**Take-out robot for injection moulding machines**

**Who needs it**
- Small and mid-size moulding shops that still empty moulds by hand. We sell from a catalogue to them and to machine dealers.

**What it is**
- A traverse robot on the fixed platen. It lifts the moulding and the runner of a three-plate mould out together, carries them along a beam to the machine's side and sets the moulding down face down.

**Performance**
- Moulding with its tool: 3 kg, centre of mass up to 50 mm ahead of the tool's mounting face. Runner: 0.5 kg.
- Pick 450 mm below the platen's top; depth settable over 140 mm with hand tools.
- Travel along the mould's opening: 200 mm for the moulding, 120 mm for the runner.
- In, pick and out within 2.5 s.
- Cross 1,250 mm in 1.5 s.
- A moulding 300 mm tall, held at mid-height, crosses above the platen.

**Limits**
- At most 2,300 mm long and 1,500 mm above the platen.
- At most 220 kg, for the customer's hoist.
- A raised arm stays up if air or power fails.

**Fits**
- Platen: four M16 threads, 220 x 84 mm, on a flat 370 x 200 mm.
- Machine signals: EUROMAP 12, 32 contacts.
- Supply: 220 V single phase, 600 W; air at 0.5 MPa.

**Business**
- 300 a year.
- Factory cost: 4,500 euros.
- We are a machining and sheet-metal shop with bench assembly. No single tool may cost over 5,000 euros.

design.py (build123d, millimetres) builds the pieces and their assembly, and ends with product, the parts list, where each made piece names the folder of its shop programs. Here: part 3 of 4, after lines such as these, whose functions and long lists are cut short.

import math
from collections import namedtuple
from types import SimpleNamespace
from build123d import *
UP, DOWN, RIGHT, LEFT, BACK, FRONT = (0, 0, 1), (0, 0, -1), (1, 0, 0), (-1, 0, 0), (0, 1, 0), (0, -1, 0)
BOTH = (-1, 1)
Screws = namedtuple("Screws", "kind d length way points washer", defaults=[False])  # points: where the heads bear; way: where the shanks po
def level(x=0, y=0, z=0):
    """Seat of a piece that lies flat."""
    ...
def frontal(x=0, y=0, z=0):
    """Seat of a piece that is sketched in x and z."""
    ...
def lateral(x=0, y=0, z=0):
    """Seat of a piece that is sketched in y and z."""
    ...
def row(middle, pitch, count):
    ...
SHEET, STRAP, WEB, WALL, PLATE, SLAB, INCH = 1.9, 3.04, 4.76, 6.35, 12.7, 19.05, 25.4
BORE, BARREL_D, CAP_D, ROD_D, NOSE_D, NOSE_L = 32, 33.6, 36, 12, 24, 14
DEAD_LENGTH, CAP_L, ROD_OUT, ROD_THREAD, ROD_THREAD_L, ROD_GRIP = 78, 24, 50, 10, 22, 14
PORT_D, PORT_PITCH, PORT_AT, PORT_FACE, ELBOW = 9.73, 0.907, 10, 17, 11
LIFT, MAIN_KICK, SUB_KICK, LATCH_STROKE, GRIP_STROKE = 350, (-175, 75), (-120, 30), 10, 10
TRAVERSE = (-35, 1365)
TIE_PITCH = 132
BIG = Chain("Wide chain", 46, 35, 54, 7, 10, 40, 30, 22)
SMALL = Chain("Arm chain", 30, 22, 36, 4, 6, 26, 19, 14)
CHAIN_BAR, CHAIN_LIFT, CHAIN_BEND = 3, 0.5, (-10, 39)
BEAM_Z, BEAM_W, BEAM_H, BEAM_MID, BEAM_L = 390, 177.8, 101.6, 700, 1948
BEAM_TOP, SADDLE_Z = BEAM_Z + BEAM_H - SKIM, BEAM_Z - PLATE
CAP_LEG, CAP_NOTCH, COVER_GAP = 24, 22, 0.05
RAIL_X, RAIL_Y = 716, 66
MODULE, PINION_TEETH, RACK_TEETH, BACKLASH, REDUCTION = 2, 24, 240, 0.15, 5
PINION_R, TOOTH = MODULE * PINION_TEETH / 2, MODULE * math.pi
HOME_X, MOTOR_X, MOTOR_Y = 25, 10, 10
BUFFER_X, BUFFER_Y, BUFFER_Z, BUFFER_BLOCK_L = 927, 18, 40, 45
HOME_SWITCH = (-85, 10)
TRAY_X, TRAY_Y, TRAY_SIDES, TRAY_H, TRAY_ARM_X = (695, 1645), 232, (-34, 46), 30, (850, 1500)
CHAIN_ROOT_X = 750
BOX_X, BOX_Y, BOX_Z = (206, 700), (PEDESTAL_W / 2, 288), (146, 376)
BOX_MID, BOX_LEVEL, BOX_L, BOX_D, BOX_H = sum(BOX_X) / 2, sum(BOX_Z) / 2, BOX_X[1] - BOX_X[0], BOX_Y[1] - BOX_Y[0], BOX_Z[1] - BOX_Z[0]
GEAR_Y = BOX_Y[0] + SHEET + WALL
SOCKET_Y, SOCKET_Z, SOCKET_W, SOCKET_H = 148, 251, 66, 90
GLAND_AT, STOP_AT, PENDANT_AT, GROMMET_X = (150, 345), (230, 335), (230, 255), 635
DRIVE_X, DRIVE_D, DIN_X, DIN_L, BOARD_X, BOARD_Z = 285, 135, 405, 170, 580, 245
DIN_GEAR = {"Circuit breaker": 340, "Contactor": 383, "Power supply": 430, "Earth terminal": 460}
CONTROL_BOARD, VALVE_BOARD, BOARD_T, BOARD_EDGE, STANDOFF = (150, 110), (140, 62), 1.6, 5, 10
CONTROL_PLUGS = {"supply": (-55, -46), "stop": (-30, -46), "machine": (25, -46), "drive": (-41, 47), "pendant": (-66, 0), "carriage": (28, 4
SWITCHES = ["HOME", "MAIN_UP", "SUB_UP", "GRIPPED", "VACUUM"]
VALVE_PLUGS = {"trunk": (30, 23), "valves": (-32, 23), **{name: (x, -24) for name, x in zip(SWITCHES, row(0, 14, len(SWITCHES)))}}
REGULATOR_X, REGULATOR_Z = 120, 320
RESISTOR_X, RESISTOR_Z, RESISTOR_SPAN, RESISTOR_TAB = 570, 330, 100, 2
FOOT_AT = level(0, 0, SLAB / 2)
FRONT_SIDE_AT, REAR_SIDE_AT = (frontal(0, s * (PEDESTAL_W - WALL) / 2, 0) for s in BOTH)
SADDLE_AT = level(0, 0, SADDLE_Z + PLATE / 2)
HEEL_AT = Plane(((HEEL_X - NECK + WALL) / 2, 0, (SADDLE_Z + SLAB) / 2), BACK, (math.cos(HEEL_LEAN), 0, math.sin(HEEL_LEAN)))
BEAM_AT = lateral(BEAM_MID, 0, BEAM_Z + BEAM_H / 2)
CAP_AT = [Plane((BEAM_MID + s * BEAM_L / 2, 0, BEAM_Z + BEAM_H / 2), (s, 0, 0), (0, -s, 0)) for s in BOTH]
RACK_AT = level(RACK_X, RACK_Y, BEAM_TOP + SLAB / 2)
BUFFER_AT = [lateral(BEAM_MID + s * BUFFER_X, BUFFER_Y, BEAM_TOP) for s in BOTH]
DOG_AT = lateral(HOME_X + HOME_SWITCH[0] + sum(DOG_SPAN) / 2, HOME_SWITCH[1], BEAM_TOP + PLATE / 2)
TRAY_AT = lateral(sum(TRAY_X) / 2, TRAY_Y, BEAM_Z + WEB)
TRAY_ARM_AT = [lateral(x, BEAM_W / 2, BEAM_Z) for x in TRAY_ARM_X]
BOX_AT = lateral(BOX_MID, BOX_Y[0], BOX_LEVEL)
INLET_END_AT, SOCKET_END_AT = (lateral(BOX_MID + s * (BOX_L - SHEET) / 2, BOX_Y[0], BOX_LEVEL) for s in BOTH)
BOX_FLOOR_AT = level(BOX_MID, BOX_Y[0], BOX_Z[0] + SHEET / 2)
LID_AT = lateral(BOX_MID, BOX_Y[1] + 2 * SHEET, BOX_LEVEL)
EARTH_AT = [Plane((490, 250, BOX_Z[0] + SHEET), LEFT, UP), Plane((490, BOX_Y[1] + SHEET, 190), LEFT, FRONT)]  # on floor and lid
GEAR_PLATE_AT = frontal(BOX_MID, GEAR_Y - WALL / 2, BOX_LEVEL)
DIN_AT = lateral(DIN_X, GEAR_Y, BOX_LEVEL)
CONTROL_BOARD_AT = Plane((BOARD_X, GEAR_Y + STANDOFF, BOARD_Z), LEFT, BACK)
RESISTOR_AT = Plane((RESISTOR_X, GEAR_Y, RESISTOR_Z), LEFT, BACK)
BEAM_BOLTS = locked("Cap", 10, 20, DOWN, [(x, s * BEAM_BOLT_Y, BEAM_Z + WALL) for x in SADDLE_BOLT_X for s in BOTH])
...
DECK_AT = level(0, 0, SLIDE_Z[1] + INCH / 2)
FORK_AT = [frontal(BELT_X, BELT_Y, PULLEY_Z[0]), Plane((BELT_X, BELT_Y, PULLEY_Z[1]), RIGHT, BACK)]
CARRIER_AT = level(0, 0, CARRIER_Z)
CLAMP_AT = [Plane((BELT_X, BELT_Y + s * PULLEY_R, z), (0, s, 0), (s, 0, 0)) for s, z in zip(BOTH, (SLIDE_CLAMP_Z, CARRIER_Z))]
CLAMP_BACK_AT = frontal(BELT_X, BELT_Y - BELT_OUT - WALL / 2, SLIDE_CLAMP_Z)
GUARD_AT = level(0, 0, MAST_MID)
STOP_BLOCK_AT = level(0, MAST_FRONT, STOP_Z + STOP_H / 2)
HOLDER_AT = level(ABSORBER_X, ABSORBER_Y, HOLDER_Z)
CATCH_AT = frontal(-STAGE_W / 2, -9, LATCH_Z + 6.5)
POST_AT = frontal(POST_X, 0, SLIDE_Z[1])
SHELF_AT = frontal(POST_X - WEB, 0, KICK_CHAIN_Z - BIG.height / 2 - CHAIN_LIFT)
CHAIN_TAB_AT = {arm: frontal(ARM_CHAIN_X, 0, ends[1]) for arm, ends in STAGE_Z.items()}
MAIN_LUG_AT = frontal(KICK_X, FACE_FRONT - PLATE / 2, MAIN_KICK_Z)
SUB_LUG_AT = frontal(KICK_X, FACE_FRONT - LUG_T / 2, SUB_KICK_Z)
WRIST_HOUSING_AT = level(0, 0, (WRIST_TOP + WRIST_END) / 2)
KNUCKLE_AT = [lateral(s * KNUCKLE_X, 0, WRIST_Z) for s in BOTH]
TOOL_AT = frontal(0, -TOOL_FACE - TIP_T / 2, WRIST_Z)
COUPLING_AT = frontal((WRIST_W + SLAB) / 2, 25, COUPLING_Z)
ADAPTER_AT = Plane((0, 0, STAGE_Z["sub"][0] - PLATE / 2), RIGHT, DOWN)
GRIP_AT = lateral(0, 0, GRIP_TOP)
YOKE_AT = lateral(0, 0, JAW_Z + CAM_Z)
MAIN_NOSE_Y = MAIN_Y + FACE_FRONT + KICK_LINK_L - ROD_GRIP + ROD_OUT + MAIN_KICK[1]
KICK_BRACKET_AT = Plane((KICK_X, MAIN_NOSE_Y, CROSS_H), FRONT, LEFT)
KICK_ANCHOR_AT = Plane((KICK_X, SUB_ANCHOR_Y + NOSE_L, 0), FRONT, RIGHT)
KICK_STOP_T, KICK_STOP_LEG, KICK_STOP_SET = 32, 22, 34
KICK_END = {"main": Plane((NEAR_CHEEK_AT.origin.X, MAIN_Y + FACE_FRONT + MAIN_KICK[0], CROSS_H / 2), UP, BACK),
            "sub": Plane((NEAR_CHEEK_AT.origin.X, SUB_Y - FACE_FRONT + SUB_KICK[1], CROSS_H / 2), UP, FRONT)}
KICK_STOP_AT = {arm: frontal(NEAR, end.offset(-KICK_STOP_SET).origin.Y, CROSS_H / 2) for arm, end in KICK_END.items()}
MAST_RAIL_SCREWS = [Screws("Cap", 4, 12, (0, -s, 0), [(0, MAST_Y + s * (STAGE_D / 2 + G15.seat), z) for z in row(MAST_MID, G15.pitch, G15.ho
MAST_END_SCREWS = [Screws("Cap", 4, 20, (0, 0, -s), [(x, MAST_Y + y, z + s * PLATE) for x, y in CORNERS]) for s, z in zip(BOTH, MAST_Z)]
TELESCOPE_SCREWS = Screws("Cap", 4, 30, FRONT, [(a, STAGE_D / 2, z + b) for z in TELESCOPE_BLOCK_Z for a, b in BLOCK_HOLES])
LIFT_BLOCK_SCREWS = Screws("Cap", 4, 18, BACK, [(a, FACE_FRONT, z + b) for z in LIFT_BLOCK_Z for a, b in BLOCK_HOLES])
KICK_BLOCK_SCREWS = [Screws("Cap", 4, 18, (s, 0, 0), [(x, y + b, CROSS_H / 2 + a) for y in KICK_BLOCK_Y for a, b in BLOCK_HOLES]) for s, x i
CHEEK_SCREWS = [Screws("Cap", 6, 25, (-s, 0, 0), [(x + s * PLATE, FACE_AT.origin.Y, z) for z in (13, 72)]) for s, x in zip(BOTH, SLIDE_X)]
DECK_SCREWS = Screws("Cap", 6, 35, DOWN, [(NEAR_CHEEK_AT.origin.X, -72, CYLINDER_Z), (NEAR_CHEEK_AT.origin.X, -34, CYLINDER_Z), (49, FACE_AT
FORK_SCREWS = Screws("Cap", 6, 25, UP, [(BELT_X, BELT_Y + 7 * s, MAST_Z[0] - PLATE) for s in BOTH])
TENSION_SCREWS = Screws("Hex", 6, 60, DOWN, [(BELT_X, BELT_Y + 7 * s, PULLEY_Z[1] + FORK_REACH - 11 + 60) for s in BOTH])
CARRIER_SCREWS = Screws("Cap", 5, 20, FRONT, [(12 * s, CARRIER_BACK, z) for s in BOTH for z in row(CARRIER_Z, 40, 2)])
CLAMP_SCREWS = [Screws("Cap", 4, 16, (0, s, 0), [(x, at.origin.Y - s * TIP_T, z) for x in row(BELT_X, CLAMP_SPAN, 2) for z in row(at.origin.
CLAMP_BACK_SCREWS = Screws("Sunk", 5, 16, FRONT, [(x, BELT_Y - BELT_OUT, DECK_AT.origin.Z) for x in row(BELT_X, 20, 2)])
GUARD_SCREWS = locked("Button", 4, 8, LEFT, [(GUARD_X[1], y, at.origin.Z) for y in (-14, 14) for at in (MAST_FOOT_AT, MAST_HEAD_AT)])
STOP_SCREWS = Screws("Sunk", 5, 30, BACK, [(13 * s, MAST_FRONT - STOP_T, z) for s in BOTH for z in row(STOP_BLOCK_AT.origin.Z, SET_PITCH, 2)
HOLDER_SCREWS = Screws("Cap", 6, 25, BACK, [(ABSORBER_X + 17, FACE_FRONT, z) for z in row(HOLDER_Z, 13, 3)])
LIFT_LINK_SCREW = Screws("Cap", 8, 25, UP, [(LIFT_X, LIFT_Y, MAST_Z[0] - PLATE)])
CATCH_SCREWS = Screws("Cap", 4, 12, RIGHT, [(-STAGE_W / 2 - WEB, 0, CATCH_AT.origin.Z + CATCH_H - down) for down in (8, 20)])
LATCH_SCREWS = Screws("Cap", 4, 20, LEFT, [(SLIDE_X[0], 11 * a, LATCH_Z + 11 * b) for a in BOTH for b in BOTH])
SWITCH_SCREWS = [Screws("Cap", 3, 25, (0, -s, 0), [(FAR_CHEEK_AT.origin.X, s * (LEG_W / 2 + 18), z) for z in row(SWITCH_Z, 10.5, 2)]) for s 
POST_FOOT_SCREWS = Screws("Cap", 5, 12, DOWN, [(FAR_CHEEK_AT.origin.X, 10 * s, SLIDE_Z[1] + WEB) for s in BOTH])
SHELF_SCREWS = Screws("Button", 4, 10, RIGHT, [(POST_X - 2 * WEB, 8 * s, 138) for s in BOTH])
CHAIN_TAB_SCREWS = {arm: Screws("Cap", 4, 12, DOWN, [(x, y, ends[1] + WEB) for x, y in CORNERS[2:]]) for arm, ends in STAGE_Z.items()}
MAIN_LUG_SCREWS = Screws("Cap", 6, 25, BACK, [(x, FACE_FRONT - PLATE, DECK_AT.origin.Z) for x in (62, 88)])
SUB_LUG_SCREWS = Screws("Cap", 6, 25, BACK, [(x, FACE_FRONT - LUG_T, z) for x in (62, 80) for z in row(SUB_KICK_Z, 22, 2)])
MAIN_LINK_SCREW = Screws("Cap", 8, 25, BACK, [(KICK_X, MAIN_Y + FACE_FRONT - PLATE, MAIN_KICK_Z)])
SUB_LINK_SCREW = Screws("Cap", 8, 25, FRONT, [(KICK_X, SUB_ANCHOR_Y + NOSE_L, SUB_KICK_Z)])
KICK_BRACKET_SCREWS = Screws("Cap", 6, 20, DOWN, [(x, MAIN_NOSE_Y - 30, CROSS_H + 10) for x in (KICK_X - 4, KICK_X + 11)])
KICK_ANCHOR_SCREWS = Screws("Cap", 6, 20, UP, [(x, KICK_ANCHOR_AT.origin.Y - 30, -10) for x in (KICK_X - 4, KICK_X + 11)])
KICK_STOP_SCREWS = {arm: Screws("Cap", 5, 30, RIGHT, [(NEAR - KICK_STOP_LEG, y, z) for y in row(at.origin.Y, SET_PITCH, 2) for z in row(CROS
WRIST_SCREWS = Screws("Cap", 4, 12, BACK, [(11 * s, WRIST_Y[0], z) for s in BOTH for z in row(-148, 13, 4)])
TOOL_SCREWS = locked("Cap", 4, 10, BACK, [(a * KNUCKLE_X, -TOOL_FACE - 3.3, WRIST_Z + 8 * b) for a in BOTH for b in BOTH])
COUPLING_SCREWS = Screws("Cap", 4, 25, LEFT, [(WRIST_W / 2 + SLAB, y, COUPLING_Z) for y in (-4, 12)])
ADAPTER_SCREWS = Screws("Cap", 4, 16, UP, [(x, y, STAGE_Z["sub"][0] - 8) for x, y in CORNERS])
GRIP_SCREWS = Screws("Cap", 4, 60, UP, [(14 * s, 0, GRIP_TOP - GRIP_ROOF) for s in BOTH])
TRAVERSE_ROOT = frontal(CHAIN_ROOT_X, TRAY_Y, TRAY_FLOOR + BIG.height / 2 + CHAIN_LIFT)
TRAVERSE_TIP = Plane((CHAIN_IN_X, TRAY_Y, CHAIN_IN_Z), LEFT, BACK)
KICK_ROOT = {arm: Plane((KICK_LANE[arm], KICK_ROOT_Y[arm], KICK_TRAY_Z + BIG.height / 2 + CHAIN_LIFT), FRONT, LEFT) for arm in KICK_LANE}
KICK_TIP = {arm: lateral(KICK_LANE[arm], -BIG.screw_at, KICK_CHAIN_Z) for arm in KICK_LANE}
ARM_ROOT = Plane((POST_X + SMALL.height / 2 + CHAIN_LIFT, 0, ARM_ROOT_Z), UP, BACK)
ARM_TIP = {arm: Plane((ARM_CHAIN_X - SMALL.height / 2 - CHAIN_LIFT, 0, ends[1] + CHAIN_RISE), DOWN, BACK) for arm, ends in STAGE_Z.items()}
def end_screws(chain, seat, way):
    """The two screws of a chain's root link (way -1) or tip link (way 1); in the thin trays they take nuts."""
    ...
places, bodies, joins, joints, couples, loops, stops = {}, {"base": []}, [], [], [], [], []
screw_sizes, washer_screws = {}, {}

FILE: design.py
class Bench:
    """A sub-assembly: its origin in the product and its steps. flip -1 turns it over, front to back."""

    def __init__(self, name, origin=(0, 0, 0), flip=1):
        self.name, self.origin, self.flip, self.steps = name, Vector(origin), flip, []

    def aside(self, name):
        return Bench(name, self.origin, self.flip)

    def upright(self, origin):
        """The same steps, measured from that origin and not turned over."""
        other = Bench(self.name, origin)
        other.steps = self.steps
        return other

    def way(self, vector):
        x, y, z = Vector(vector)
        return Vector(x, self.flip * y, z)

    def point(self, *xyz):
        return self.origin + self.way(xyz)

    def seat(self, seat, flat=False):
        """Turned over, a flat piece shows its other face; any other keeps its z and x."""
        return Plane(self.point(*seat.origin), self.way(seat.x_dir), self.way(seat.z_dir) * (self.flip if flat else 1))

    def about(self, seat):
        """For a piece that is the same left and right: turned over, it keeps its top."""
        return Plane(seat.origin, seat.x_dir * self.flip, seat.z_dir)

    def copy(self, piece, body, seat, flat=False):
        places.setdefault(piece, []).append(self.seat(seat, flat).location)
        name = f"{piece}-{len(places[piece])}"
        bodies.setdefault(body, []).append(name)
        return name

    def step(self, names, come, travel):
        self.steps.append({"put": names, "from": self.way(come), "travel": travel} if self.steps else {"put": names})
        return names

    def put(self, piece, body, *seats, come=UP, travel=40, flat=False):
        return self.step([self.copy(piece, body, seat, flat) for seat in seats], come, travel)

    def screw(self, body, *sets, further=1):
        for screws in sets:
            piece = f"{screws.kind} screw M{screws.d}x{screws.length}" + " with lock washer" * screws.washer
            (washer_screws if screws.washer else screw_sizes)[piece] = screws[:3]
            out = -Vector(screws.way)
            self.put(piece, body, *[Plane(p, z_dir=out) for p in screws.points], come=out, travel=screws.length + further)

    def fix(self, piece, body, seat, *sets, come=UP, travel=40, flat=True):
        """Puts one piece, then the screws that hold it."""
        name, = self.put(piece, body, seat, come=come, travel=travel, flat=flat)
        self.screw(body, *sets)
        return name

    def mount(self, group, come=UP, travel=60):
        first = not self.steps
        self.steps.append({"group": group.name, "steps": group.steps})
        self.steps.append({"put": ["@" + group.name]} if first else {"put": ["@" + group.name], "from": self.way(come), "travel": travel})


def joint(name, kind, on, moves, at, axis, limits=None, **more):
    joints.append({"name": name, "type": kind, "on": on, "moves": moves, "at": at, "axis": axis, **({"range": limits} if limits else {}), **more})


def along(seat, z):
    return Plane(seat.from_local_coords((0, 0, z)), seat.x_dir, seat.z_dir)


def nut_seats(screws, grip):
    return [Plane(Vector(p) + Vector(screws.way) * grip, z_dir=screws.way) for p in screws.points]


def fit_earth(bench, wall, seat):
    """A welded stud, kept bare of paint, with its ring terminal and lock nut."""
    joins.append([bench.fix("Earth stud", "base", seat, come=seat.z_dir, travel=15), wall, "weld"])
    bench.put("Ring terminal", "base", along(seat, 1), come=seat.z_dir, travel=15)
    bench.put("Lock nut", "base", along(seat, 2), come=seat.z_dir, travel=15)


def build_base(robot):
    pedestal = robot.aside("pedestal")
    foot = pedestal.fix("Foot plate", "base", FOOT_AT)
    webs = [pedestal.fix("Pedestal web", "base", frontal()), pedestal.fix("Pedestal heel", "base", HEEL_AT)]
    sides = [pedestal.fix("Pedestal front", "base", FRONT_SIDE_AT, come=FRONT), pedestal.fix("Pedestal rear", "base", REAR_SIDE_AT, come=BACK)]
    saddle = pedestal.fix("Saddle plate", "base", SADDLE_AT)
    joins.extend([[a, b, "weld"] for a in webs + sides for b in (foot, saddle)] + [[a, b, "weld"] for a in webs for b in sides])  # MIG
    robot.mount(pedestal)
    robot.fix("Traverse beam", "base", BEAM_AT, BEAM_BOLTS)
    robot.put("Traverse rail", "base", *[level(RAIL_X, s * RAIL_Y, BEAM_TOP) for s in BOTH])
    robot.screw("base", RAIL_SCREWS)
    for x in BLOCK_X[::-1]:
        robot.put("Traverse block", "carriage", *[level(HOME_X + x, s * RAIL_Y, BEAM_TOP) for s in BOTH], come=LEFT, travel=360)
    robot.fix("Rack", "base", RACK_AT, RACK_SCREWS)
    robot.fix("Home dog", "base", DOG_AT, DOG_SCREWS)
    for s, seat in zip(BOTH, CAP_AT):
        cap = robot.aside("left cap" if s < 0 else "right cap")
        wrap = cap.fix("Cap wrap", "base", seat)
        for side in BOTH:
            joins.append([cap.fix("Cap cheek", "base", along(seat, side * (BEAM_W + 1 + STRAP) / 2), come=seat.z_dir * side), wrap, "weld"])  # TIG
        robot.mount(cap, (s, 0, 0))
    robot.screw("base", *CAP_SCREWS)
    robot.put("Buffer bracket", "base", *BUFFER_AT)
    robot.screw("base", BUFFER_SCREWS)
    for s in BOTH:
        stem = Plane((BEAM_MID + s * BUFFER_X, BUFFER_Y, BEAM_TOP + BUFFER_Z), BACK, (s, 0, 0))
        robot.step([robot.copy(piece, "base", along(stem, -65)) for piece in ("Buffer bolt", "Buffer head")], (-s, 0, 0), 100)
        robot.put("Buffer nut", "base", along(stem, BUFFER_BLOCK_L / 2), come=(s, 0, 0), travel=60)
    robot.put("Tray arm", "base", *TRAY_ARM_AT, come=BACK)
    robot.screw("base", TRAY_ARM_SCREWS)
    robot.fix("Traverse tray", "base", TRAY_AT, TRAY_SCREWS)
    robot.fix("Filter regulator", "base", level(REGULATOR_X, BOX_Y[0], REGULATOR_Z), REGULATOR_SCREWS, come=BACK)


def fit_board(bench, piece, body, seat, screws):
    bench.put("Standoff", body, *[Plane(Vector(p) - seat.z_dir * (STANDOFF + BOARD_T), z_dir=seat.z_dir) for p in screws.points], come=seat.z_dir)
    bench.fix(piece, body, seat, screws, come=seat.z_dir)


def build_control_box(robot):
    box = robot.aside("control box")
    shell = box.fix("Box shell", "base", BOX_AT)
    floor = box.fix("Box floor", "base", BOX_FLOOR_AT, come=DOWN)
    ends = [box.fix("Inlet end", "base", INLET_END_AT, come=LEFT), box.fix("Socket end", "base", SOCKET_END_AT, come=RIGHT)]
    joins.extend([[floor, shell, "weld"]] + [[end, wall, "weld"] for end in ends for wall in (shell, floor)])  # TIG
    for wall, screws in zip((floor, shell), LID_SCREWS):
        joins.extend([nut, wall, "weld"] for nut in box.put("Weld nut", "base", *nut_seats(screws, COVER_GAP + 2 * SHEET), come=screws.way, travel=10))
    fit_earth(box, floor, EARTH_AT[0])
    joins.append([box.fix("Grommet", "base", level(GROMMET_X, TRAY_Y, BOX_Z[1])), shell, "snap"])
    robot.mount(box, BACK, 250)
    robot.fix("Gear plate", "base", GEAR_PLATE_AT, BOX_SCREWS, come=BACK, travel=240)
    for piece, nut, at in (("Mains gland", "Panel nut M16", GLAND_AT), ("Stop button", "Panel nut M22", STOP_AT), ("Pendant socket", "Panel nut M16", PENDANT_AT)):
        robot.put(piece, "base", Plane((BOX_X[0], *at), BACK, LEFT), come=LEFT, travel=45)
        robot.put(nut, "base", lateral(BOX_X[0] + SHEET, *at), come=RIGHT, travel=45)
    robot.fix("Machine socket", "base", lateral(BOX_X[1] - SHEET, SOCKET_Y, SOCKET_Z), SOCKET_SCREWS, come=BACK, travel=220)
    rail = robot.fix("DIN rail", "base", DIN_AT, DIN_SCREWS, come=BACK, travel=240)
    for piece, x in DIN_GEAR.items():
        joins.append([robot.fix(piece, "base", lateral(x, GEAR_Y, BOX_LEVEL), come=RIGHT, travel=DIN_X + DIN_L / 2 + 25 - x), rail, "clamp"])  # its own spring clip
    robot.fix("Servo drive", "base", Plane((DRIVE_X, GEAR_Y, BOX_LEVEL), LEFT, BACK), DRIVE_SCREWS, come=BACK, travel=240)
    fit_board(robot, "Control board", "base", CONTROL_BOARD_AT, CONTROL_BOARD_SCREWS)
    robot.fix("Braking resistor", "base", RESISTOR_AT, RESISTOR_SCREWS, come=BACK, travel=240)


def build_carriage(top):
    frame = top.aside("crosswise frame")
    frame.fix("Carriage plate", "carriage", CARRIAGE_PLATE_AT)
    for s, piece, seat, x, screws in zip(BOTH, ("Far beam", "Near beam"), (FAR_BEAM_AT, NEAR_BEAM_AT), (FAR, NEAR), KICK_RAIL_SCREWS):
        beam = frame.aside(piece.lower())
        beam.fix(piece, "carriage", seat)
        beam.fix("Arm rail", "carriage", Plane((x, KICK_RAIL_Y, CROSS_H / 2), BACK, (-s, 0, 0)), screws, come=(-s, 0, 0))
        frame.mount(beam)
    frame.screw("carriage", CROSS_SCREWS)
    frame.fix("Kick tray", "carriage", KICK_TRAY_AT, KICK_TRAY_SCREWS, come=LEFT)
    top.mount(frame)
    top.screw("carriage", BLOCK_SCREWS)
    gear, axis = top.aside("traverse gear"), level(MOTOR_X, MOTOR_Y, WALL)
    gear.fix("Motor plate", "carriage", MOTOR_PLATE_AT)
    gear.step([gear.copy("Reducer case", "carriage", axis), gear.copy("Reducer output", "pinion", axis), gear.copy("Reducer input", "rotor", axis)], UP, 60)
    gear.screw("carriage", REDUCER_SCREWS)
    key_screw = Screws("Set", 5, 6, LEFT, [(MOTOR_X + SHAFT_D / 2 + 2 + 6, MOTOR_Y, WALL + PINION_Z + PINION_FACE + PINION_HUB / 2)])
    gear.fix("Pinion", "pinion", along(axis, PINION_Z), key_screw, come=DOWN)
    top.mount(gear)
    top.screw("carriage", MOTOR_PLATE_SCREWS)
    top.step([top.copy("Motor stator", "carriage", along(axis, REDUCER_L)), top.copy("Motor rotor", "rotor", along(axis, REDUCER_L))], UP, 40)
    top.screw("carriage", MOTOR_SCREWS)
    top.put("Home switch", "carriage", level(*HOME_SWITCH, -24), travel=30)
    top.put("Switch nut", "carriage", level(*HOME_SWITCH, 0), travel=30)
    top.fix("Chain riser", "carriage", RISER_AT, RISER_SCREWS)
    top.fix("Valve manifold", "carriage", level(VALVE_X, VALVE_Y[4], 0), VALVE_SCREWS)
    top.put("Vacuum ejector", "carriage", Plane((VALVE_X, VALVE_Y[4], VALVE_ROWS[1]), BACK, LEFT), come=LEFT, travel=10)
    fit_board(top, "Valve board", "carriage", VALVE_BOARD_AT, VALVE_BOARD_SCREWS)
    joint("traverse", "slide", "base", "carriage", top.point(FRAME_MID, 0, -PLATE), RIGHT, TRAVERSE)
    joint("pinion", "hinge", "carriage", "pinion", top.point(MOTOR_X, MOTOR_Y, WALL), UP)
    joint("rotor", "hinge", "carriage", "rotor", top.point(MOTOR_X, MOTOR_Y, MOTOR_Z), UP)
    couples.append({"follows": "pinion", "drive": "traverse", "ratio": -math.degrees(1 / PINION_R), "between": ["Pinion-1", "Rack-1"]})
    couples.append({"follows": "rotor", "drive": "pinion", "ratio": REDUCTION, "between": ["Reducer input-1", "Reducer output-1"], "unit": True})


def port(seat, z, socket):
    """Seat of the speed controller at z on the cylinder on that seat; socket: the way its tube leaves."""
    return Plane(seat.from_local_coords((PORT_FACE, 0, z)), socket, seat.x_dir)


def fit_cylinder(bench, name, piece, seat, stroke, out, fixed, moving, link, link_l, ties, socket):
    """Screws a cylinder with its link into its bracket, then fits speed controllers and ties."""
    unit = bench.aside(name + " cylinder")
    barrel, piston = unit.step([unit.copy(piece + " barrel", fixed, seat), unit.copy(piece + " piston", moving, along(seat, -out))], UP, 0)
    unit.put("Rod nut", moving, along(seat, ROD_GRIP - ROD_OUT - out), come=-seat.z_dir)
    unit.put(link, moving, along(seat, ROD_GRIP - ROD_OUT - out - link_l), come=-seat.z_dir)
    bench.mount(unit, seat.z_dir, ROD_OUT + out + link_l)
    bench.put("Speed controller", fixed, port(seat, PORT_AT, socket), port(seat, stroke + DEAD_LENGTH - PORT_AT, -seat.z_dir), come=seat.x_dir, travel=10)
    names = [bench.copy("Cable tie", fixed, along(seat, z)) for z in ties]
    bench.steps.append({"put": names, "in_place": "tied"})
    joins.extend([tie, barrel, "tie"] for tie in names)
    return [barrel, piston]


def fit_pin(bench, piece, body, seat, grip):
    """A headed pin from the seat's back, and its E-clip."""
    bench.put(piece, body, seat, come=-seat.z_dir, travel=grip + 5)
    bench.put("E-clip", body, along(seat, grip + 0.25), come=-seat.x_dir, travel=12)


def fit_end_link(bench, chain, body, seat, way):
    bench.fix(f"{chain.name} {'root' if way < 0 else 'tip'}", body, seat, end_screws(chain, seat, way), come=seat.y_dir, travel=1)
    if (chain, way) == (BIG, -1):
        bench.put("Lock nut", body, *nut_seats(end_screws(chain, seat, way), CHAIN_BAR + CHAIN_LIFT + SHEET), come=-seat.y_dir, travel=8)


LIFT_AT = Plane((LIFT_X, LIFT_Y, CYLINDER_Z), FRONT, UP)
MAIN_KICK_AT = Plane((KICK_X, MAIN_NOSE_Y, MAIN_KICK_Z), UP, BACK)
SUB_KICK_AT = Plane((KICK_X, FACE_FRONT, SUB_KICK_Z), DOWN, BACK)

def build_slide(bench, arm):
    body, slide = arm + " slide", bench.aside(arm + " slide")
    slide.fix("Slide face", body, FACE_AT)
    slide.fix("Absorber holder", body, HOLDER_AT, HOLDER_SCREWS, come=BACK)
    down_absorber, = slide.put("Shock absorber", body, level(ABSORBER_X, ABSORBER_Y, STOP_Z - LIFT), travel=80)
    slide.put("Absorber nut", body, level(ABSORBER_X, ABSORBER_Y, HOLDER_Z - HOLDER_H / 2 - 7), come=DOWN)
    up_absorber, = slide.put("Shock absorber", body, Plane((*UP_ABSORBER, MAST_Z[0]), RIGHT, DOWN), come=DOWN, travel=80)
    slide.put("Absorber nut", body, level(*UP_ABSORBER, HOLDER_Z + HOLDER_H / 2))
    for s, piece, seat, x, edge, screws in zip(BOTH, ("Far cheek", "Near cheek"), (FAR_CHEEK_AT, NEAR_CHEEK_AT), (FAR, NEAR), CHEEK_SCREWS, KICK_BLOCK_SCREWS):
        slide.fix(piece, body, seat, edge, come=(s, 0, 0))
        slide.put("Arm block", body, *[Plane((x, y, CROSS_H / 2), BACK, (-s, 0, 0)) for y in KICK_BLOCK_Y], come=(s, 0, 0))
        slide.screw(body, screws)
    slide.fix("Cylinder deck", body, DECK_AT, DECK_SCREWS)
    slide.fix("Clamp back", body, bench.about(CLAMP_BACK_AT), CLAMP_BACK_SCREWS, come=BACK, flat=False)
    latch_at = Plane((SLIDE_X[0] - PLATE, 0, LATCH_Z), FRONT, LEFT)
    latch = slide.step([slide.copy("Latch body", body, latch_at), slide.copy("Latch pin", arm + " latch pin", latch_at)], LEFT, 40)
    slide.screw(body, LATCH_SCREWS)
    outward = (0, -bench.flip, 0)  # both switches face the front
    slide.fix("Up switch", body, Plane((FAR_CHEEK_AT.origin.X, -bench.flip * LEG_W / 2, SWITCH_Z), RIGHT, outward), SWITCH_SCREWS[bench.flip < 0], come=outward, flat=False)
    slide.fix("Chain post", body, POST_AT, POST_FOOT_SCREWS)
    slide.fix(arm.capitalize() + " shelf", body, SHELF_AT, SHELF_SCREWS, come=LEFT)
    fit_end_link(slide, SMALL, body, ARM_ROOT, -1)
    joint(arm + " latch", "slide", body, arm + " latch pin", bench.point(*latch_at.origin), LEFT, [0, LATCH_STROKE])
    return slide, up_absorber, down_absorber, latch


def build_pulley(bench, name, mast, z):
    group, seat = bench.aside(name), lateral(BELT_X, BELT_Y, z)
    pulley, = group.put("Pulley", name, seat)
    for s in BOTH:
        ring = along(seat, (s * (PULLEY_W - BEARING_W) - BEARING_W) / 2)
        outer, inner = group.step([group.copy("Bearing outer", name, ring), group.copy("Bearing inner", mast, ring)], (s, 0, 0), 10)
        joins.append([outer, pulley, "press"])
        if s < 0:
            group.put("Pulley spacer", mast, along(seat, -PULLEY_SPACER / 2), come=RIGHT)
    bench.mount(group, BACK)
    bench.put("Pulley spacer", mast, *[Plane((BELT_X + s * PULLEY_W / 2, BELT_Y, z), BACK, (s, 0, 0)) for s in BOTH], come=BACK)
    joint(name, "hinge", mast, name, bench.point(*seat.origin), RIGHT)
    return pulley


def build_arm(arm, y, flip, kick):
    bench = Bench(arm + " arm", CARRIAGE + Vector(0, y, 0), flip)
    body, mast, stage = arm + " slide", arm + " mast", arm + " stage"
    joint(arm + " kick", "slide", "carriage", body, bench.point(0, 0, CROSS_H / 2), BACK, kick)
    joint(arm + " lift", "slide", body, mast, bench.point(0, MAST_FRONT, 0), DOWN, [0, LIFT], after={arm + " latch": LATCH_STROKE})
    joint(arm + " telescope", "slide", mast, stage, bench.point(0, 0, 0), DOWN, [0, LIFT])
    bench.fix("Mast", mast, bench.about(MAST_AT), flat=False)
    for s, screws, rider, heights in zip(BOTH, MAST_RAIL_SCREWS, (body, stage), (LIFT_BLOCK_Z, TELESCOPE_BLOCK_Z)):
        face = MAST_Y + s * STAGE_D / 2
        bench.fix("Arm rail", mast, Plane((0, face, MAST_MID), UP, (0, s, 0)), screws, come=(0, s, 0), flat=False)
        for z in heights:
            bench.put("Arm block", rider, Plane((0, face, z), UP, (0, s, 0)), travel=MAST_Z[1] - z + 30)
    stop = bench.fix("Stop block", mast, STOP_BLOCK_AT, STOP_SCREWS, come=FRONT)
    foot = bench.fix("Mast foot", mast, MAST_FOOT_AT, MAST_END_SCREWS[0], come=DOWN)
    bench.fix("Mast head", mast, MAST_HEAD_AT, MAST_END_SCREWS[1])
    bench.fix("Pulley fork", mast, FORK_AT[0], FORK_SCREWS)
    bench.put("Tension nut", mast, *[level(x, y, MAST_Z[1] + PLATE) for x, y, z in TENSION_SCREWS.points])
    bench.screw(mast, TENSION_SCREWS)
    bench.put("Tension nut", mast, *[Plane((x, y, MAST_Z[1]), RIGHT, DOWN) for x, y, z in TENSION_SCREWS.points], come=DOWN)  # they lock the belt's setting
    bench.fix("Pulley fork", mast, FORK_AT[1], come=DOWN)
    pulleys = [build_pulley(bench, f"{arm} {end} pulley", mast, z) for end, z in zip(("lower", "upper"), PULLEY_Z)]
    belt = bench.copy("Belt", mast, Plane((BELT_X, BELT_Y, sum(PULLEY_Z) / 2), UP, RIGHT))
    bench.steps.append({"put": [belt], "in_place": "threaded"})  # the endless belt goes into the forks with its pulleys
    for z in PULLEY_Z:
        fit_pin(bench, "Pulley axle", mast, Plane((BELT_X + FORK_W / 2, BELT_Y, z), FRONT, LEFT), FORK_W)
    bench.fix(arm.capitalize() + " stage", stage, STAGE_AT[arm], TELESCOPE_SCREWS, come=BACK, flat=False)
    joins.append([*bench.put("Hose grommet", stage, Plane((0, STAGE_D / 2, HOSE_HOLE_Z[arm]), RIGHT, BACK), come=BACK), arm.capitalize() + " stage-1", "snap"])
    bench.fix("Belt carrier", stage, CARRIER_AT, CARRIER_SCREWS, come=BACK)
    bench.fix("Belt clamp", stage, CLAMP_AT[1], CLAMP_SCREWS[1], come=RIGHT)
    bench.fix("Catch", stage, Plane(bench.way(CATCH_AT.origin), RIGHT, FRONT), CATCH_SCREWS, come=LEFT)
    bench.fix("Chain tab", stage, CHAIN_TAB_AT[arm], CHAIN_TAB_SCREWS[arm])
    fit_end_link(bench, SMALL, stage, ARM_TIP[arm], 1)
    slide, up_absorber, down_absorber, bench.latch = build_slide(bench, arm)
    bench.mount(slide, FRONT, 150)
    bench.screw(body, LIFT_BLOCK_SCREWS)
    bench.steps.append({"put": [bench.copy("Belt clamp", body, CLAMP_AT[0], flat=True)], "path": [bench.way((0, 4, 0)), (0, 0, CLAMP_L), (50, 0, 0)]})
    bench.screw(body, CLAMP_SCREWS[0])
    bench.lift = fit_cylinder(bench, arm + " lift", "Lift", LIFT_AT, LIFT, 0, body, mast, "Lift link", LIFT_LINK_L, row(208, TIE_PITCH, 3), (-2, 0, 1))
    bench.screw(mast, LIFT_LINK_SCREW)
    bench.fix("Belt guard", mast, GUARD_AT, GUARD_SCREWS, come=BACK, travel=70)
    # One run of the belt is clamped to the slide and the other to the stage, which so moves as far again as the mast.
    # The cable is the toothed belt's steel cords; the belt runs round, and turns both pulleys 3 degrees for each mm of lift
    couples.append({"follows": arm + " telescope", "drive": arm + " lift", "ratio": 1, "cable": True})
    couples.append({"follows": arm + " lower pulley", "drive": arm + " upper pulley", "between": pulleys, "belt": belt})
    stops.append({"joint": arm + " lift", "at": 0, "between": [foot, up_absorber]})
    stops.append({"joint": arm + " lift", "at": LIFT, "between": [stop, down_absorber]})
    return bench


def build_wrist(bench):
    stage, crank = "main stage", (0, CRANK, WRIST_Z - CRANK)
    bench.fix("Wrist housing", stage, WRIST_HOUSING_AT, WRIST_SCREWS, come=FRONT)
    flap = bench.aside("wrist flap")
    tail = Plane((0, *TAIL), RIGHT, Vector(0, *TAIL) - Vector(crank))
    drive = flap.step([flap.copy("Wrist barrel", "wrist barrel", tail), flap.copy("Wrist piston", "wrist piston", tail)], UP, 0)
    pin, = flap.put("Crank pin", "wrist", lateral(-22.5, *crank[1:]), come=LEFT, travel=50)
    for s, seat in zip(BOTH, KNUCKLE_AT):
        knuckle, = flap.put("Knuckle", "wrist", seat, come=(s, 0, 0))
        bush, = flap.put("Wrist bush", "wrist", Plane((s * (KNUCKLE_X + 9.5), 0, WRIST_Z), BACK, (-s, 0, 0)), come=(s, 0, 0))
        joins.extend([[pin, knuckle, "press"], [bush, knuckle, "press"]])
    flap.fix("Tool plate", "wrist", TOOL_AT, TOOL_SCREWS, come=FRONT)
    bench.mount(flap, DOWN, 200)
    bench.put("Tail spacer", stage, *[Plane((s * 6.1, *TAIL), BACK, (s, 0, 0)) for s in BOTH], come=BACK)
    for y, z in (TAIL, (0, WRIST_Z)):
        fit_pin(bench, "Wrist pin", stage, Plane((WRIST_W / 2, y, z), FRONT, LEFT), WRIST_W)
    ports = Plane(tail.origin, tail.y_dir, tail.z_dir)
    bench.put("Wrist speed controller", "wrist barrel", *[port(ports, z, tail.z_dir) for z in WRIST_PORTS], come=tail.y_dir, travel=10)
    bench.fix("Coupling block", stage, COUPLING_AT, COUPLING_SCREWS, come=RIGHT)
    for piece, s in (("Push-in fitting", 1), ("Tool coupling", -1)):
        bench.put(piece, stage, *[Plane((COUPLING_AT.origin.X, y, COUPLING_Z + s * INCH / 2), BACK, (0, 0, s)) for y in COUPLING_Y], come=(0, 0, s), travel=10)
    joint("wrist", "hinge", stage, "wrist", bench.point(0, 0, WRIST_Z), RIGHT, [0, 90])
    joint("wrist cylinder pivot", "hinge", stage, "wrist barrel", bench.point(0, *TAIL), RIGHT, [-1, 4])
    joint("wrist cylinder stroke", "slide", "wrist barrel", "wrist piston", bench.point(0, *TAIL), tail.z_dir, [0, 2 * CRANK])
    loops.append({"between": ["wrist piston", "wrist"], "at": bench.point(*crank), "axis": RIGHT})
    return drive


def build_gripper(bench):
    stage, hand = "sub stage", bench.upright(bench.origin)
    bench.fix("Grip adapter", stage, ADAPTER_AT, ADAPTER_SCREWS, come=DOWN, flat=False)
    pincer = hand.aside("jaws")
    yoke = pincer.fix("Grip yoke", "grip yoke", YOKE_AT)
    for s, name in zip(BOTH, ("left jaw", "right jaw")):
        pincer.put("Jaw", name, Plane((s * JAW_X, 0, JAW_Z), (s, 0, 0), (0, -s, 0)), come=DOWN)
        pin, = pincer.put("Cam pin", "grip yoke", frontal(s * CAM_X, YOKE_D / 2, JAW_Z + CAM_Z), come=FRONT, travel=16)
        joins.append([pin, yoke, "press"])
        joint(name, "hinge", stage, name, hand.point(s * JAW_X, 0, JAW_Z), (0, -s, 0), [0, 12])
        slot = (s * math.sin(math.radians(CAM_ANGLE)), 0, math.cos(math.radians(CAM_ANGLE)))
        loops.append({"between": [name, "grip yoke"], "type": "slot", "at": hand.point(s * CAM_X, 0, JAW_Z + CAM_Z), "axis": BACK, "along": slot})
    drive = hand.step([hand.copy("Grip cylinder", stage, level(0, 0, GRIP_TOP)), hand.copy("Grip piston", "grip yoke", level(0, 0, GRIP_TOP))], DOWN, 40)
    housing = hand.fix("Grip housing", stage, GRIP_AT, GRIP_SCREWS, come=DOWN)
    hand.mount(pincer, DOWN)
    hand.put("Jaw spacer", stage, *[Plane((a * JAW_X, b * GRIP_SLOT / 2, JAW_Z), RIGHT, (0, -b, 0)) for a in BOTH for b in BOTH], come=DOWN)
    joins.extend([pin, housing, "press"] for pin in hand.put("Jaw pin", stage, *[frontal(s * JAW_X, 12, JAW_Z) for s in BOTH], come=FRONT))
    joint("grip", "slide", stage, "grip yoke", hand.point(0, 0, GRIP_TOP), UP, [0, GRIP_STROKE])
    return drive


class CableChain:
    """A chain of links from a root to a tip that runs to and fro beside it; sag: how far the upper run droops as drawn."""

    def __init__(self, name, size, root, tip, fixed, moving, bend_at, sag=0):
        self.name, self.size, self.root, self.tip, self.fixed, self.moving, self.sag = name, size, root, tip, fixed, moving, sag
        self.end = root.to_local_coords(tip.origin)
        self.free = bend_at - self.end.X
        self.count = math.ceil((bend_at + self.free + math.pi * (self.end.Y - sag) / 2) / size.pitch)
        self.bodies = [fixed] + [f"{name} link {k}" for k in range(1, self.count)]  # the first link never lifts
        pins = self.pins(0)
        self.seats = [Plane(root.from_local_coords(a), root.from_local_coords(b) - root.from_local_coords(a), root.z_dir) for a, b in zip(pins, pins[1:])]
        self.rest = self.bends(0)

    def pins(self, travel):
        """The pins' places in the root's plane, with the tip moved by travel along the root's x."""
        end = self.end.X + travel
        turn = (self.count * self.size.pitch + end - math.pi * self.end.Y / 2) / 2
        for _ in range(8):
            free = max(turn - end, 1)
            sag = self.sag * (free / self.free) ** 2
            radius = (self.end.Y - sag) / 2

            def path(s):
                angle = min(max((s - turn) / radius, 0), math.pi)
                back = max(s - turn - math.pi * radius, 0)
                droop = sag * math.sin(math.pi / 2 * min(back / free, 1) ** 2) ** 2
                return min(s, turn) + radius * math.sin(angle) - back, radius * (1 - math.cos(angle)) + droop

            pins, s = [(0, 0)], 0
            for _ in range(self.count):
                for _ in range(5):
                    s += self.size.pitch - math.dist(pins[-1], path(s))
                pins.append(path(s))
            turn += (end - pins[-1][0]) / 2
        return pins

    def bends(self, travel):
        pins = self.pins(travel)
        headings = [(math.degrees(math.atan2(b[1] - a[1], b[0] - a[0])) + 90) % 360 - 90 for a, b in zip(pins, pins[1:])] + [180]
        return [b - a for a, b in zip(headings, headings[1:])]

    def pose(self, travel):
        return {body: round(now - rest, 5) for body, now, rest in zip(self.bodies, self.bends(travel), self.rest) if body != self.fixed}

    def lay(self, robot):
        # The links snap on each other's pins, and their stops let a chain bend far one way and only a little the other, so that it rolls
        for body, seat in zip(self.bodies, self.seats):
            robot.steps.append({"put": [robot.copy(self.size.name + " link", body, seat)], "in_place": "opened"})
        for ahead, body, seat, rest in list(zip(self.bodies[1:] + [self.moving], self.bodies, self.seats, self.rest))[:0:-1]:
            back = -1 if ahead == self.moving else CHAIN_BEND[0]  # the bracket under the tip link is in the way
            joint(body, "hinge", ahead, body, seat.from_local_coords((self.size.pitch, 0)), -seat.z_dir, [back - rest, CHAIN_BEND[1] - rest], limp=True)
        loops.append({"between": [self.bodies[1], self.fixed], "at": self.seats[1].origin, "axis": self.root.z_dir})

    def lane(self, across, inward=0):
        """The way of one cable through the chain; across: its offset in the product."""
        seats = [(self.fixed, self.root, -self.size.end), *[(b, s, self.size.pitch / 2) for b, s in zip(self.bodies, self.seats)],
                 (self.moving, Plane(self.tip.origin, self.tip.x_dir, self.root.z_dir), self.size.end)]
        return [(body, seat.from_local_coords((x, inward, 0)) + Vector(across)) for body, seat, x in seats]


def build_robot():
    robot = Bench("robot")
    top = robot.upright(CARRIAGE)
    build_base(robot)
    build_control_box(robot)
    build_carriage(top)
    main, sub = build_arm("main", MAIN_Y, 1, MAIN_KICK), build_arm("sub", SUB_Y, -1, SUB_KICK)
    wrist, grip = build_wrist(main), build_gripper(sub)
    main.fix("Main lug", "main slide", MAIN_LUG_AT, MAIN_LUG_SCREWS, come=FRONT)
    sub.fix("Sub lug", "sub slide", SUB_LUG_AT, SUB_LUG_SCREWS, come=FRONT)
    sub.kick = fit_cylinder(sub, "sub kick", "Sub kick", SUB_KICK_AT, SUB_KICK[1] - SUB_KICK[0], SUB_KICK[1], "sub slide", "carriage", "Kick link", KICK_LINK_L, (70, 170), LEFT)
    top.fix("Kick anchor", "carriage", KICK_ANCHOR_AT, KICK_ANCHOR_SCREWS, come=DOWN)
    top.mount(sub, FRONT, 880)
    top.mount(main, FRONT, 420)
    top.screw("carriage", SUB_LINK_SCREW)
    for arm, cheek, at in (("main", "Near cheek-1", MAIN_KICK[0]), ("sub", "Near cheek-2", SUB_KICK[1])):
        stop, end = top.aside(arm + " kick stop"), KICK_END[arm]
        stop.fix("Kick stop", "carriage", KICK_STOP_AT[arm])
        absorber, = stop.put("Shock absorber", "carriage", end, come=end.z_dir, travel=100)
        stop.put("Absorber nut", "carriage", along(end, KICK_STOP_T / 2 - KICK_STOP_SET), come=end.z_dir)
        top.mount(stop, LEFT, 30)
        top.screw("carriage", KICK_STOP_SCREWS[arm], further=40)
        stops.append({"joint": arm + " kick", "at": at, "between": [cheek, absorber]})
    top.fix("Kick bracket", "carriage", KICK_BRACKET_AT, KICK_BRACKET_SCREWS)
    main.kick = fit_cylinder(top, "main kick", "Main kick", MAIN_KICK_AT, MAIN_KICK[1] - MAIN_KICK[0], MAIN_KICK[1], "carriage", "main slide", "Kick link", KICK_LINK_L, (40, 156, 272), BACK)
    top.screw("main slide", MAIN_LINK_SCREW)
    top.fix("Hood panel", "carriage", PANEL_AT, PANEL_SCREWS, travel=220)
    top.fix("Tie plate", "carriage", TIE_AT, TIE_SCREWS, come=FRONT)
    nose = top.aside("nose")
    wrap = nose.fix("Nose wrap", "carriage", NOSE_AT)
    for side in BOTH:
        joins.append([nose.fix("Nose cheek", "carriage", along(NOSE_AT, side * (FRAME_W + 1 + SHEET) / 2), come=NOSE_AT.z_dir * side), wrap, "weld"])  # TIG
    top.mount(nose, FRONT)
    top.screw("carriage", NOSE_SCREWS)

    fit_end_link(robot, BIG, "base", TRAVERSE_ROOT, -1)
    fit_end_link(top, BIG, "carriage", TRAVERSE_TIP, 1)
    chains = {"traverse": CableChain("traverse chain", BIG, TRAVERSE_ROOT, top.seat(TRAVERSE_TIP), "base", "carriage", 215, sag=65)}
    for arm, bench, bend_at, arch in (("main", main, 100, 0.1), ("sub", sub, 60, 15)):
        upright = robot.upright(bench.origin)
        fit_end_link(top, BIG, "carriage", KICK_ROOT[arm], -1)
        fit_end_link(upright, BIG, arm + " slide", KICK_TIP[arm], 1)
        chains[arm + " kick"] = CableChain(arm + " kick chain", BIG, top.seat(KICK_ROOT[arm]), upright.seat(KICK_TIP[arm]), "carriage", arm + " slide", bend_at)
        chains[arm + " lift"] = CableChain(arm + " arm chain", SMALL, upright.seat(ARM_ROOT), upright.seat(ARM_TIP[arm]), arm + " slide", arm + " stage", ARM_TIP[arm].origin.Z - ARM_ROOT_Z + arch)
    for chain in chains.values():
        chain.lay(robot)

    top.put("Hood post", "carriage", *[lateral(HOOD_X[0] + HOOD_WALL, y, z) for y, z in HOOD_POSTS], come=LEFT)
    top.screw("carriage", POST_SCREWS[1])
    top.fix("Hood", "carriage", HOOD_AT, travel=330)
    top.put("Hood sleeve", "carriage", *[lateral(*p) for p in POST_SCREWS[0].points], come=LEFT, travel=10)
    top.screw("carriage", POST_SCREWS[0])
    lid = robot.aside("lid")
    fit_earth(lid, lid.fix("Box lid", "base", LID_AT), EARTH_AT[1])
    robot.mount(lid, BACK)
    robot.screw("base", *LID_SCREWS)
    return SimpleNamespace(order=robot.steps, base=robot, top=top, arms={"main": main, "sub": sub}, wrist=wrist, grip=grip, chains=chains)


# ---- Cables and air tubes

BLUE, DARK, YELLOW, ORANGE, GREY, EARTH = "#3f86d0 plastic", "black rubber", "#d8c23c plastic", "orange plastic", "grey plastic", "#8fb030 plastic"


def run(bench, body, *corners, bend=22):
    """Points of a cable on one body: straight from corner to corner, and round each of them."""
    line = [bench.point(*corner) for corner in corners]
    points = [line[0]]
    for before, corner, after in zip(line, line[1:], line[2:] + [None]):
        ends = [corner] if after is None else [corner + (end - corner) * min(bend / (end - corner).length, 0.45) for end in (before, after)]
        start, count = points[-1], math.ceil((ends[0] - points[-1]).length / 60)
        points += [start + (ends[0] - start) * (k / count) for k in range(1, count + 1)]
        if after is not None:
            points += [(ends[0] + ends[1]) / 4 + corner / 2, ends[1]]
    return [(body, point) for point in points]


def cable(d, finish, *legs):
    return {"d": d, "finish": finish, "through": [[body, [round(v, 1) for v in point]] for leg in legs for body, point in leg]}


def plug(seat, at, height=10):
    """A point over a board's connector."""
    return tuple(seat.from_local_coords((*at, BOARD_T + height)))


def box_wiring(base):
    def wire(d, finish, *corners):
        return cable(d, finish, run(base, "base", *corners))

    def terminal(unit, s, half):
        """Out of the upper or lower terminal of a unit on the rail, and forward past its front."""
        x, y = DIN_GEAR[unit], GEAR_Y + 25
        return [(x, y, BOX_LEVEL + s * (half - 6)), (x, y, BOX_LEVEL + s * (half + 24)), (x, GEAR_Y + 135, BOX_LEVEL + s * (half + 24))]

    def board(name, height=125):
        return [plug(CONTROL_BOARD_AT, CONTROL_PLUGS[name], h) for h in (height, 10)]

    def drive(z):
        return [(DRIVE_X, GEAR_Y + DRIVE_D + 45, BOX_LEVEL + z), (DRIVE_X, GEAR_Y + DRIVE_D + 12, BOX_LEVEL + z)]

    wall, rear, high = BOX_X[0], GEAR_Y + 135, BOX_Z[1] - 20
    return [wire(8, DARK, (wall - 70, GLAND_AT[0] + 40, 150), (wall - 70, *GLAND_AT), (wall + 90, *GLAND_AT), *terminal("Circuit breaker", 1, 41)[1::-1]),
            wire(3, EARTH, (wall, *GLAND_AT), (DIN_GEAR["Earth terminal"], *GLAND_AT), *terminal("Earth terminal", 1, 28)[1::-1]),
            wire(3, EARTH, *terminal("Earth terminal", -1, 28), (DIN_GEAR["Earth terminal"], GEAR_Y + DRIVE_D + 45, BOX_LEVEL - 60), *drive(-60)),
            *[wire(3, EARTH, *terminal("Earth terminal", -1, 28), *[tuple(at.from_local_coords(p)) for p in ((90, 0, 14), (45, 0, 3), (15, 0, 3))]) for at in EARTH_AT],
            wire(4, GREY, (wall + 40, *STOP_AT), (wall + 52, STOP_AT[0] - 10, high + 6), (600, SOCKET_Y + 30, high + 6), (640, SOCKET_Y + 10, SOCKET_Z + 30), (BOX_X[1] - SHEET - 30, SOCKET_Y + 10, SOCKET_Z + 30)),
            wire(5, DARK, *terminal("Circuit breaker", -1, 41), *terminal("Contactor", 1, 39)[::-1]),
            wire(5, DARK, *terminal("Circuit breaker", -1, 41)[:2], *terminal("Power supply", -1, 62)[1::-1]),
            wire(5, DARK, *terminal("Contactor", -1, 39), (DIN_GEAR["Contactor"], GEAR_Y + DRIVE_D + 45, BOX_LEVEL - 50), *drive(-50)),
            wire(4, GREY, *terminal("Power supply", 1, 62), *board("supply")),
            wire(4, GREY, (wall + 40, *STOP_AT), (wall + 52, STOP_AT[0], high), (500, rear + 15, high), *board("stop", 140)),
            wire(4, GREY, (wall + 12, *PENDANT_AT), (wall + 52, *PENDANT_AT), (wall + 52, STOP_AT[0], STOP_AT[1] - 6), (wall + 40, STOP_AT[0], STOP_AT[1] - 6)),
            wire(4, GREY, (BOX_X[1] - SHEET - 30, SOCKET_Y + 21, SOCKET_Z), (625, SOCKET_Y + 21, SOCKET_Z), *board("stop", 90)),
            wire(4, GREY, (DIN_GEAR["Contactor"], GEAR_Y + 90, BOX_LEVEL), (DIN_GEAR["Contactor"], rear + 25, BOX_LEVEL), *board("stop", 150)),
            wire(5, GREY, (wall + 12, *PENDANT_AT), (wall + 40, *PENDANT_AT), (wall + 40, rear, BOX_Z[0] + 14), (650, rear, BOX_Z[0] + 14), *board("pendant", 100)),
            wire(5, DARK, *[tuple(RESISTOR_AT.from_local_coords((x, 0, z))) for x, z in ((RESISTOR_SPAN / 2 - 8, 12), (80, 12), (80, DRIVE_D + 6))],
                 *[(DRIVE_X + x, GEAR_Y + DRIVE_D + 6, BOX_LEVEL + 43) for x in (70, 10)]),
            wire(6, GREY, *drive(-18)[::-1], *board("drive", 168)),
            wire(8, GREY, (BOX_X[1] - SHEET - 30, SOCKET_Y + 10, SOCKET_Z - 30), (600, SOCKET_Y + 25, SOCKET_Z - 30), *board("machine", 70))]


def trunk(robot):
    """Motor, encoder, signals and air, from the control box through the traverse chain."""
    base, top, chain = robot.base, robot.top, robot.chains["traverse"]
    lane_z, socket_x = TRAVERSE_ROOT.origin.Z, MOTOR_X + 42

    def line(d, finish, across, start, end):
        y = TRAY_Y + across
        return cable(d, finish, run(base, "base", *start, (CHAIN_ROOT_X - 60, y, lane_z), bend=30), chain.lane((0, across, 0)), run(top, "carriage", (88, y, CHAIN_IN_Z), *end, bend=30))

    def riser(across, z):
        return [(GROMMET_X, TRAY_Y + across, z), (GROMMET_X, TRAY_Y + across, lane_z)]

    def from_drive(z):
        return [(DRIVE_X, GEAR_Y + DRIVE_D + 12, BOX_LEVEL + z), (DRIVE_X, GEAR_Y + DRIVE_D + 50, BOX_LEVEL + z), (560, GEAR_Y + DRIVE_D + 50, BOX_LEVEL + z)]

    outlet, inlet, air_y = CONTROL_PLUGS["carriage"], VALVE_PLUGS["trunk"], BOX_Y[0] + 31
    return [line(7, ORANGE, -13, from_drive(52) + riser(-13, 320), [(62, 219, 94), (95, 120, 140), (95, MOTOR_Y, MOTOR_Z + 75), (socket_x, MOTOR_Y, MOTOR_Z + 75)]),
            line(6, DARK, -6, from_drive(18) + riser(-6, 300), [(52, 226, 94), (85, 120, 160), (85, MOTOR_Y, MOTOR_Z + 110), (socket_x, MOTOR_Y, MOTOR_Z + 110)]),
            line(9, GREY, 3, [plug(CONTROL_BOARD_AT, outlet), plug(CONTROL_BOARD_AT, outlet, 132)] + riser(3, 292),
                 [(42, 235, 94), (70, 110, 94), (70, -30, 80), plug(VALVE_BOARD_AT, inlet, 65), plug(VALVE_BOARD_AT, inlet)]),
            line(10, BLUE, 14, [(REGULATOR_X + 30, air_y, REGULATOR_Z), (BOX_X[0] - 14, air_y, REGULATOR_Z), (BOX_X[0] - 14, air_y, BOX_Z[1] + 22), (520, TRAY_Y + 14, BOX_Z[1] + 22), (620, TRAY_Y + 14, lane_z)],
                 [(48, 246, 94), (48, 190, 60), (95, VALVE_Y[4] - 10, 18), (75, VALVE_Y[4] - 20, 18), (VALVE_X + 70, VALVE_Y[4] - 20, 18)]),
            cable(8, GREY, run(top, "carriage", plug(VALVE_BOARD_AT, VALVE_PLUGS["valves"]), plug(VALVE_BOARD_AT, VALVE_PLUGS["valves"], 42), (VALVE_X - 15, 30, 53), (VALVE_X - 15, VALVE_Y[0] - 8, 53))),
            cable(3.5, DARK, run(top, "carriage", (*HOME_SWITCH, 22), (*HOME_SWITCH, 66), plug(VALVE_BOARD_AT, VALVE_PLUGS["HOME"], 54), plug(VALVE_BOARD_AT, VALVE_PLUGS["HOME"]))),
            cable(3.5, DARK, run(top, "carriage", (VALVE_X - 38, VALVE_Y[4], VALVE_ROWS[1] + 6), (VALVE_X - 38, VALVE_Y[4], 85), (VALVE_X - 30, -50, 85),
                                 plug(VALVE_BOARD_AT, VALVE_PLUGS["VACUUM"], 54), plug(VALVE_BOARD_AT, VALVE_PLUGS["VACUUM"])))]


def main_kick_tubes(top):
    """Down through the carriage plate, forward under it and up inside the near beam."""
    tubes, height = [], MAIN_KICK_Z + PORT_FACE + ELBOW
    rear = MAIN_NOSE_Y + MAIN_KICK[1] - MAIN_KICK[0] + DEAD_LENGTH - PORT_AT
    on_barrel = MAIN_KICK_Z + BARREL_D / 2 + 3
    ends = [[(KICK_X, rear - 36, on_barrel), (KICK_X, MAIN_NOSE_Y + 75, on_barrel), (KICK_X, MAIN_NOSE_Y + 50, height), (KICK_X, MAIN_NOSE_Y + PORT_AT + 12, height)],
            [(108, rear - 70, height), (KICK_X, rear - 70, height), (KICK_X, rear - 12, height)]]
    for s, z, end in zip(BOTH, VALVE_ROWS, ends):
        x = TUBE_HOLE[0] - 4 * s
        tubes.append(cable(6, BLUE, run(top, "carriage", (VALVE_X - 4, VALVE_Y[0], z), (-70, VALVE_Y[0], z), (-70, 56, z), (x, 56, z), (x, -60, 45), (x, TUBE_HOLE[1], 45),
                                        (x, TUBE_HOLE[1], -32), (x + 12, -185, -32), (x + 12, -185, height), (x + 12, rear, height), *end)))
    return tubes

def arm_lines(robot, arm):
    top, bench, slide, stage = robot.top, robot.arms[arm], arm + " slide", arm + " stage"
    upright, lane, flip = bench.upright(bench.origin), KICK_LANE[arm], bench.flip

    def feed(station, tier, across):
        """From a valve, or from the named plug of the valve board, along the tray and through the kick chain."""
        x, z = lane + across, KICK_ROOT[arm].origin.Z + 10 * tier - 5
        if station not in SWITCHES:
            start = [(VALVE_X - (40 if (station, tier) == (4, 1) else 4), VALVE_Y[station], VALVE_ROWS[tier]), (FAR - 15, VALVE_Y[station], VALVE_ROWS[tier])]
        else:
            y = VALVE_Y[2 if flip > 0 else 6] + 9
            start = [plug(VALVE_BOARD_AT, VALVE_PLUGS[station]), plug(VALVE_BOARD_AT, VALVE_PLUGS[station], 40), (-96, -80, 40), (-96, y, 31), (FAR - 15, y, 31)]
        return run(top, "carriage", *start, (x, start[-1][1], z), (x, KICK_ROOT_Y[arm] + 60, z)) + robot.chains[arm + " kick"].lane((across, 0, 0), 10 * tier - 5)

    def leave(tier, across):
        """Out of the kick chain and round behind the chain post."""
        z, y = KICK_CHAIN_Z + 5 - 10 * tier, 52 - across
        return [(lane + across, 20, z), (lane + across, y, z), (POST_X + 10, y, z - 25)]

    def to_face(d, finish, station, tier, across, *end):
        corners = [tuple(bench.way(p)) for p in leave(tier, across)]
        x, z = -100 - across / 2, 134 - 9 * tier
        return cable(d, finish, feed(station, tier, across), run(bench, slide, *corners, (x, corners[-1][1], z + 10), (x, FACE_FRONT - 12, z), *end))

    def to_stage(d, finish, station, tier, across, side, inside, *end):
        """On through the arm chain and down inside the stage; side: its place in the chain; inside: its place in the stage."""
        low, x, (head, hole) = SLIDE_Z[1] + 16, ARM_ROOT.origin.X, (STAGE_Z[arm][1], HOSE_HOLE_Z[arm])
        exit_z = hole + (3 if inside[1] * flip > 0 else -3)
        return cable(d, finish, feed(station, tier, across), run(upright, slide, *leave(tier, across), (x, 52 - across, low), (x, side, low), (x, side, ARM_ROOT_Z - 40)),
                     robot.chains[arm + " lift"].lane((0, side, 0)), run(upright, stage, (*inside, head - 4), (*inside, exit_z), (inside[0], 30 * flip, exit_z - 6), *end, bend=14))

    out, top_port = LIFT_Y - PORT_FACE - ELBOW, CYLINDER_Z + LIFT + DEAD_LENGTH - PORT_AT
    on_barrel, low_port = LIFT_Y - BARREL_D / 2 - 3, CYLINDER_Z + PORT_AT
    front, latch_x, first = FACE_FRONT - 12, SLIDE_X[0] - PLATE - 18, 1 if flip > 0 else 5
    switch = (FAR_CHEEK_AT.origin.X - 24, -flip * (LEG_W / 2 + 9), SWITCH_Z)
    lines = [to_face(6, BLUE, first, 0, 14, (20, front, 140), (LIFT_X, on_barrel, 160), (LIFT_X, on_barrel, top_port - 70), (LIFT_X, out, top_port - 40), (LIFT_X, out, top_port - 12)),
             to_face(6, BLUE, first, 1, 14, (-20, front, 118), (LIFT_X - 50, out, low_port + 25), (LIFT_X - 10, out, low_port + 5)),
             to_face(4, BLUE, first + 1, 0, 7, (-72, front, 100), (-72, front, -50), (-88, -100, LATCH_Z + 20), (latch_x, -55, LATCH_Z), (latch_x, -20, LATCH_Z)),
             to_face(3, DARK, arm.upper() + "_UP", 1, 7, (-66, front, 100), (-66, front, -50), (-84, -98, LATCH_Z + 24), (-135, switch[1] - 20, SWITCH_Z), (-120, *switch[1:]), switch)]
    cord = PULLEY_R + 0.9
    for s, z in zip(BOTH, PULLEY_Z):  # the belt's steel cords, from clamp to clamp round either pulley
        wrap = [(arm + " mast", bench.point(BELT_X, BELT_Y - cord * math.cos(math.radians(a)), z + s * cord * math.sin(math.radians(a)))) for a in range(0, 181, 30)]
        ends = [[(body, bench.point(BELT_X, BELT_Y + side * cord, at.origin.Z))] for body, side, at in zip((slide, stage), BOTH, CLAMP_AT)]
        lines.append(cable(0.6, "steel", ends[0], wrap, ends[1]))
    if flip > 0:
        x, mouth = COUPLING_AT.origin.X, COUPLING_Z + INCH / 2 + 8
        tail = Plane((0, *TAIL), RIGHT, (0, TAIL[0] - CRANK, TAIL[1] - WRIST_Z + CRANK))
        for tier, finish, y in zip((1, 0), (YELLOW, DARK), COUPLING_Y):  # vacuum and air for the tool
            lines.append(to_stage(6, finish, 4, tier, -9, 3 + 7 * tier, (-6, 3.1 - 6.2 * tier), (x - 10, y, -145), (x, y, -175), (x, y, mouth)))
        for tier, z in enumerate(WRIST_PORTS):  # the lower tube passes beside the upper speed controller
            way = [(-14, 10), (-14, z + 65)] * tier + [(0, z + 40), (0, z + 12)]
            lines.append(to_stage(4, DARK, 3, tier, -1, -4 - 5 * tier, (1, 2.2 - 4.4 * tier), *[tuple(tail.from_local_coords((a, PORT_FACE + ELBOW, b))) for a, b in way]))
    else:
        height, rear = SUB_KICK_Z - PORT_FACE - ELBOW, FACE_FRONT + SUB_KICK[1] - SUB_KICK[0] + DEAD_LENGTH - PORT_AT
        on_barrel, down = SUB_KICK_Z - BARREL_D / 2 - 3, FACE_FRONT - 30
        lines += [to_face(6, BLUE, 7, 0, 0, (40, down, 120), (40, down, height), (95, down, height), (105, FACE_FRONT + PORT_AT, height), (KICK_X - 12, FACE_FRONT + PORT_AT, height)),
                  to_face(6, BLUE, 7, 1, 0, (32, down, 112), (32, down, height - 12), (100, down, height - 12), (115, FACE_FRONT + 30, height - 12), (KICK_X, FACE_FRONT + 55, on_barrel),
                          (KICK_X, rear - 44, on_barrel), (KICK_X, rear - 30, height), (KICK_X, rear - 12, height))]
        for tier, z in enumerate((GRIP_TOP + 12, GRIP_TOP + 34)):
            lines.append(to_stage(4, DARK, 8, tier, -7, 5 * tier, (-5, 4.4 * tier - 2.2), (20, -26, -130), (50, -12, -195), (54, -5, z), (GRIP_W / 2 + 8, -5, z)))
        lines.append(to_stage(3, DARK, "GRIPPED", 0, -14, -6, (1, 0), (24, -24, -130), (42, -4, -175), (GRIP_W / 2 + 14, 7, -205), (GRIP_W / 2 + 3, 7, GRIP_TOP + 30)))
    return lines


def harness(robot):
    return box_wiring(robot.base) + trunk(robot) + main_kick_tubes(robot.top) + arm_lines(robot, "main") + arm_lines(robot, "sub")



STRIP = 100  # how far the arms draw back from the mould's faces
TOGETHER, APART = {"main kick": MAIN_KICK[1], "sub kick": SUB_KICK[0]}, {"main kick": MAIN_KICK[0], "sub kick": SUB_KICK[1]}
AT_MOULD = {"main kick": MAIN_KICK[1] - STRIP, "sub kick": SUB_KICK[0] + STRIP}
LOWERED, RAISED = {"main lift": LIFT, "sub lift": LIFT}, {"main lift": 0, "sub lift": 0}
CYCLE = [({"traverse": TRAVERSE[0], "main latch": LATCH_STROKE, "sub latch": LATCH_STROKE, "grip": GRIP_STROKE} | TOGETHER, 3),
         (LOWERED, 6),  # into the open mould
         (AT_MOULD, 3),
         ({"grip": 0}, 1),
         (TOGETHER, 3),  # moulding and runner come off
         (RAISED, 6),
         ({"traverse": TRAVERSE[1]} | APART, 13),
         ({"wrist": 90} | LOWERED, 6),
         ({"grip": GRIP_STROKE}, 1),
         ({"traverse": 0, "wrist": 0, "grip": 0, "main kick": 0, "sub kick": 0} | RAISED, 12),
         ({"main latch": 0, "sub latch": 0}, 1)]
FRAME_TIME = 0.12
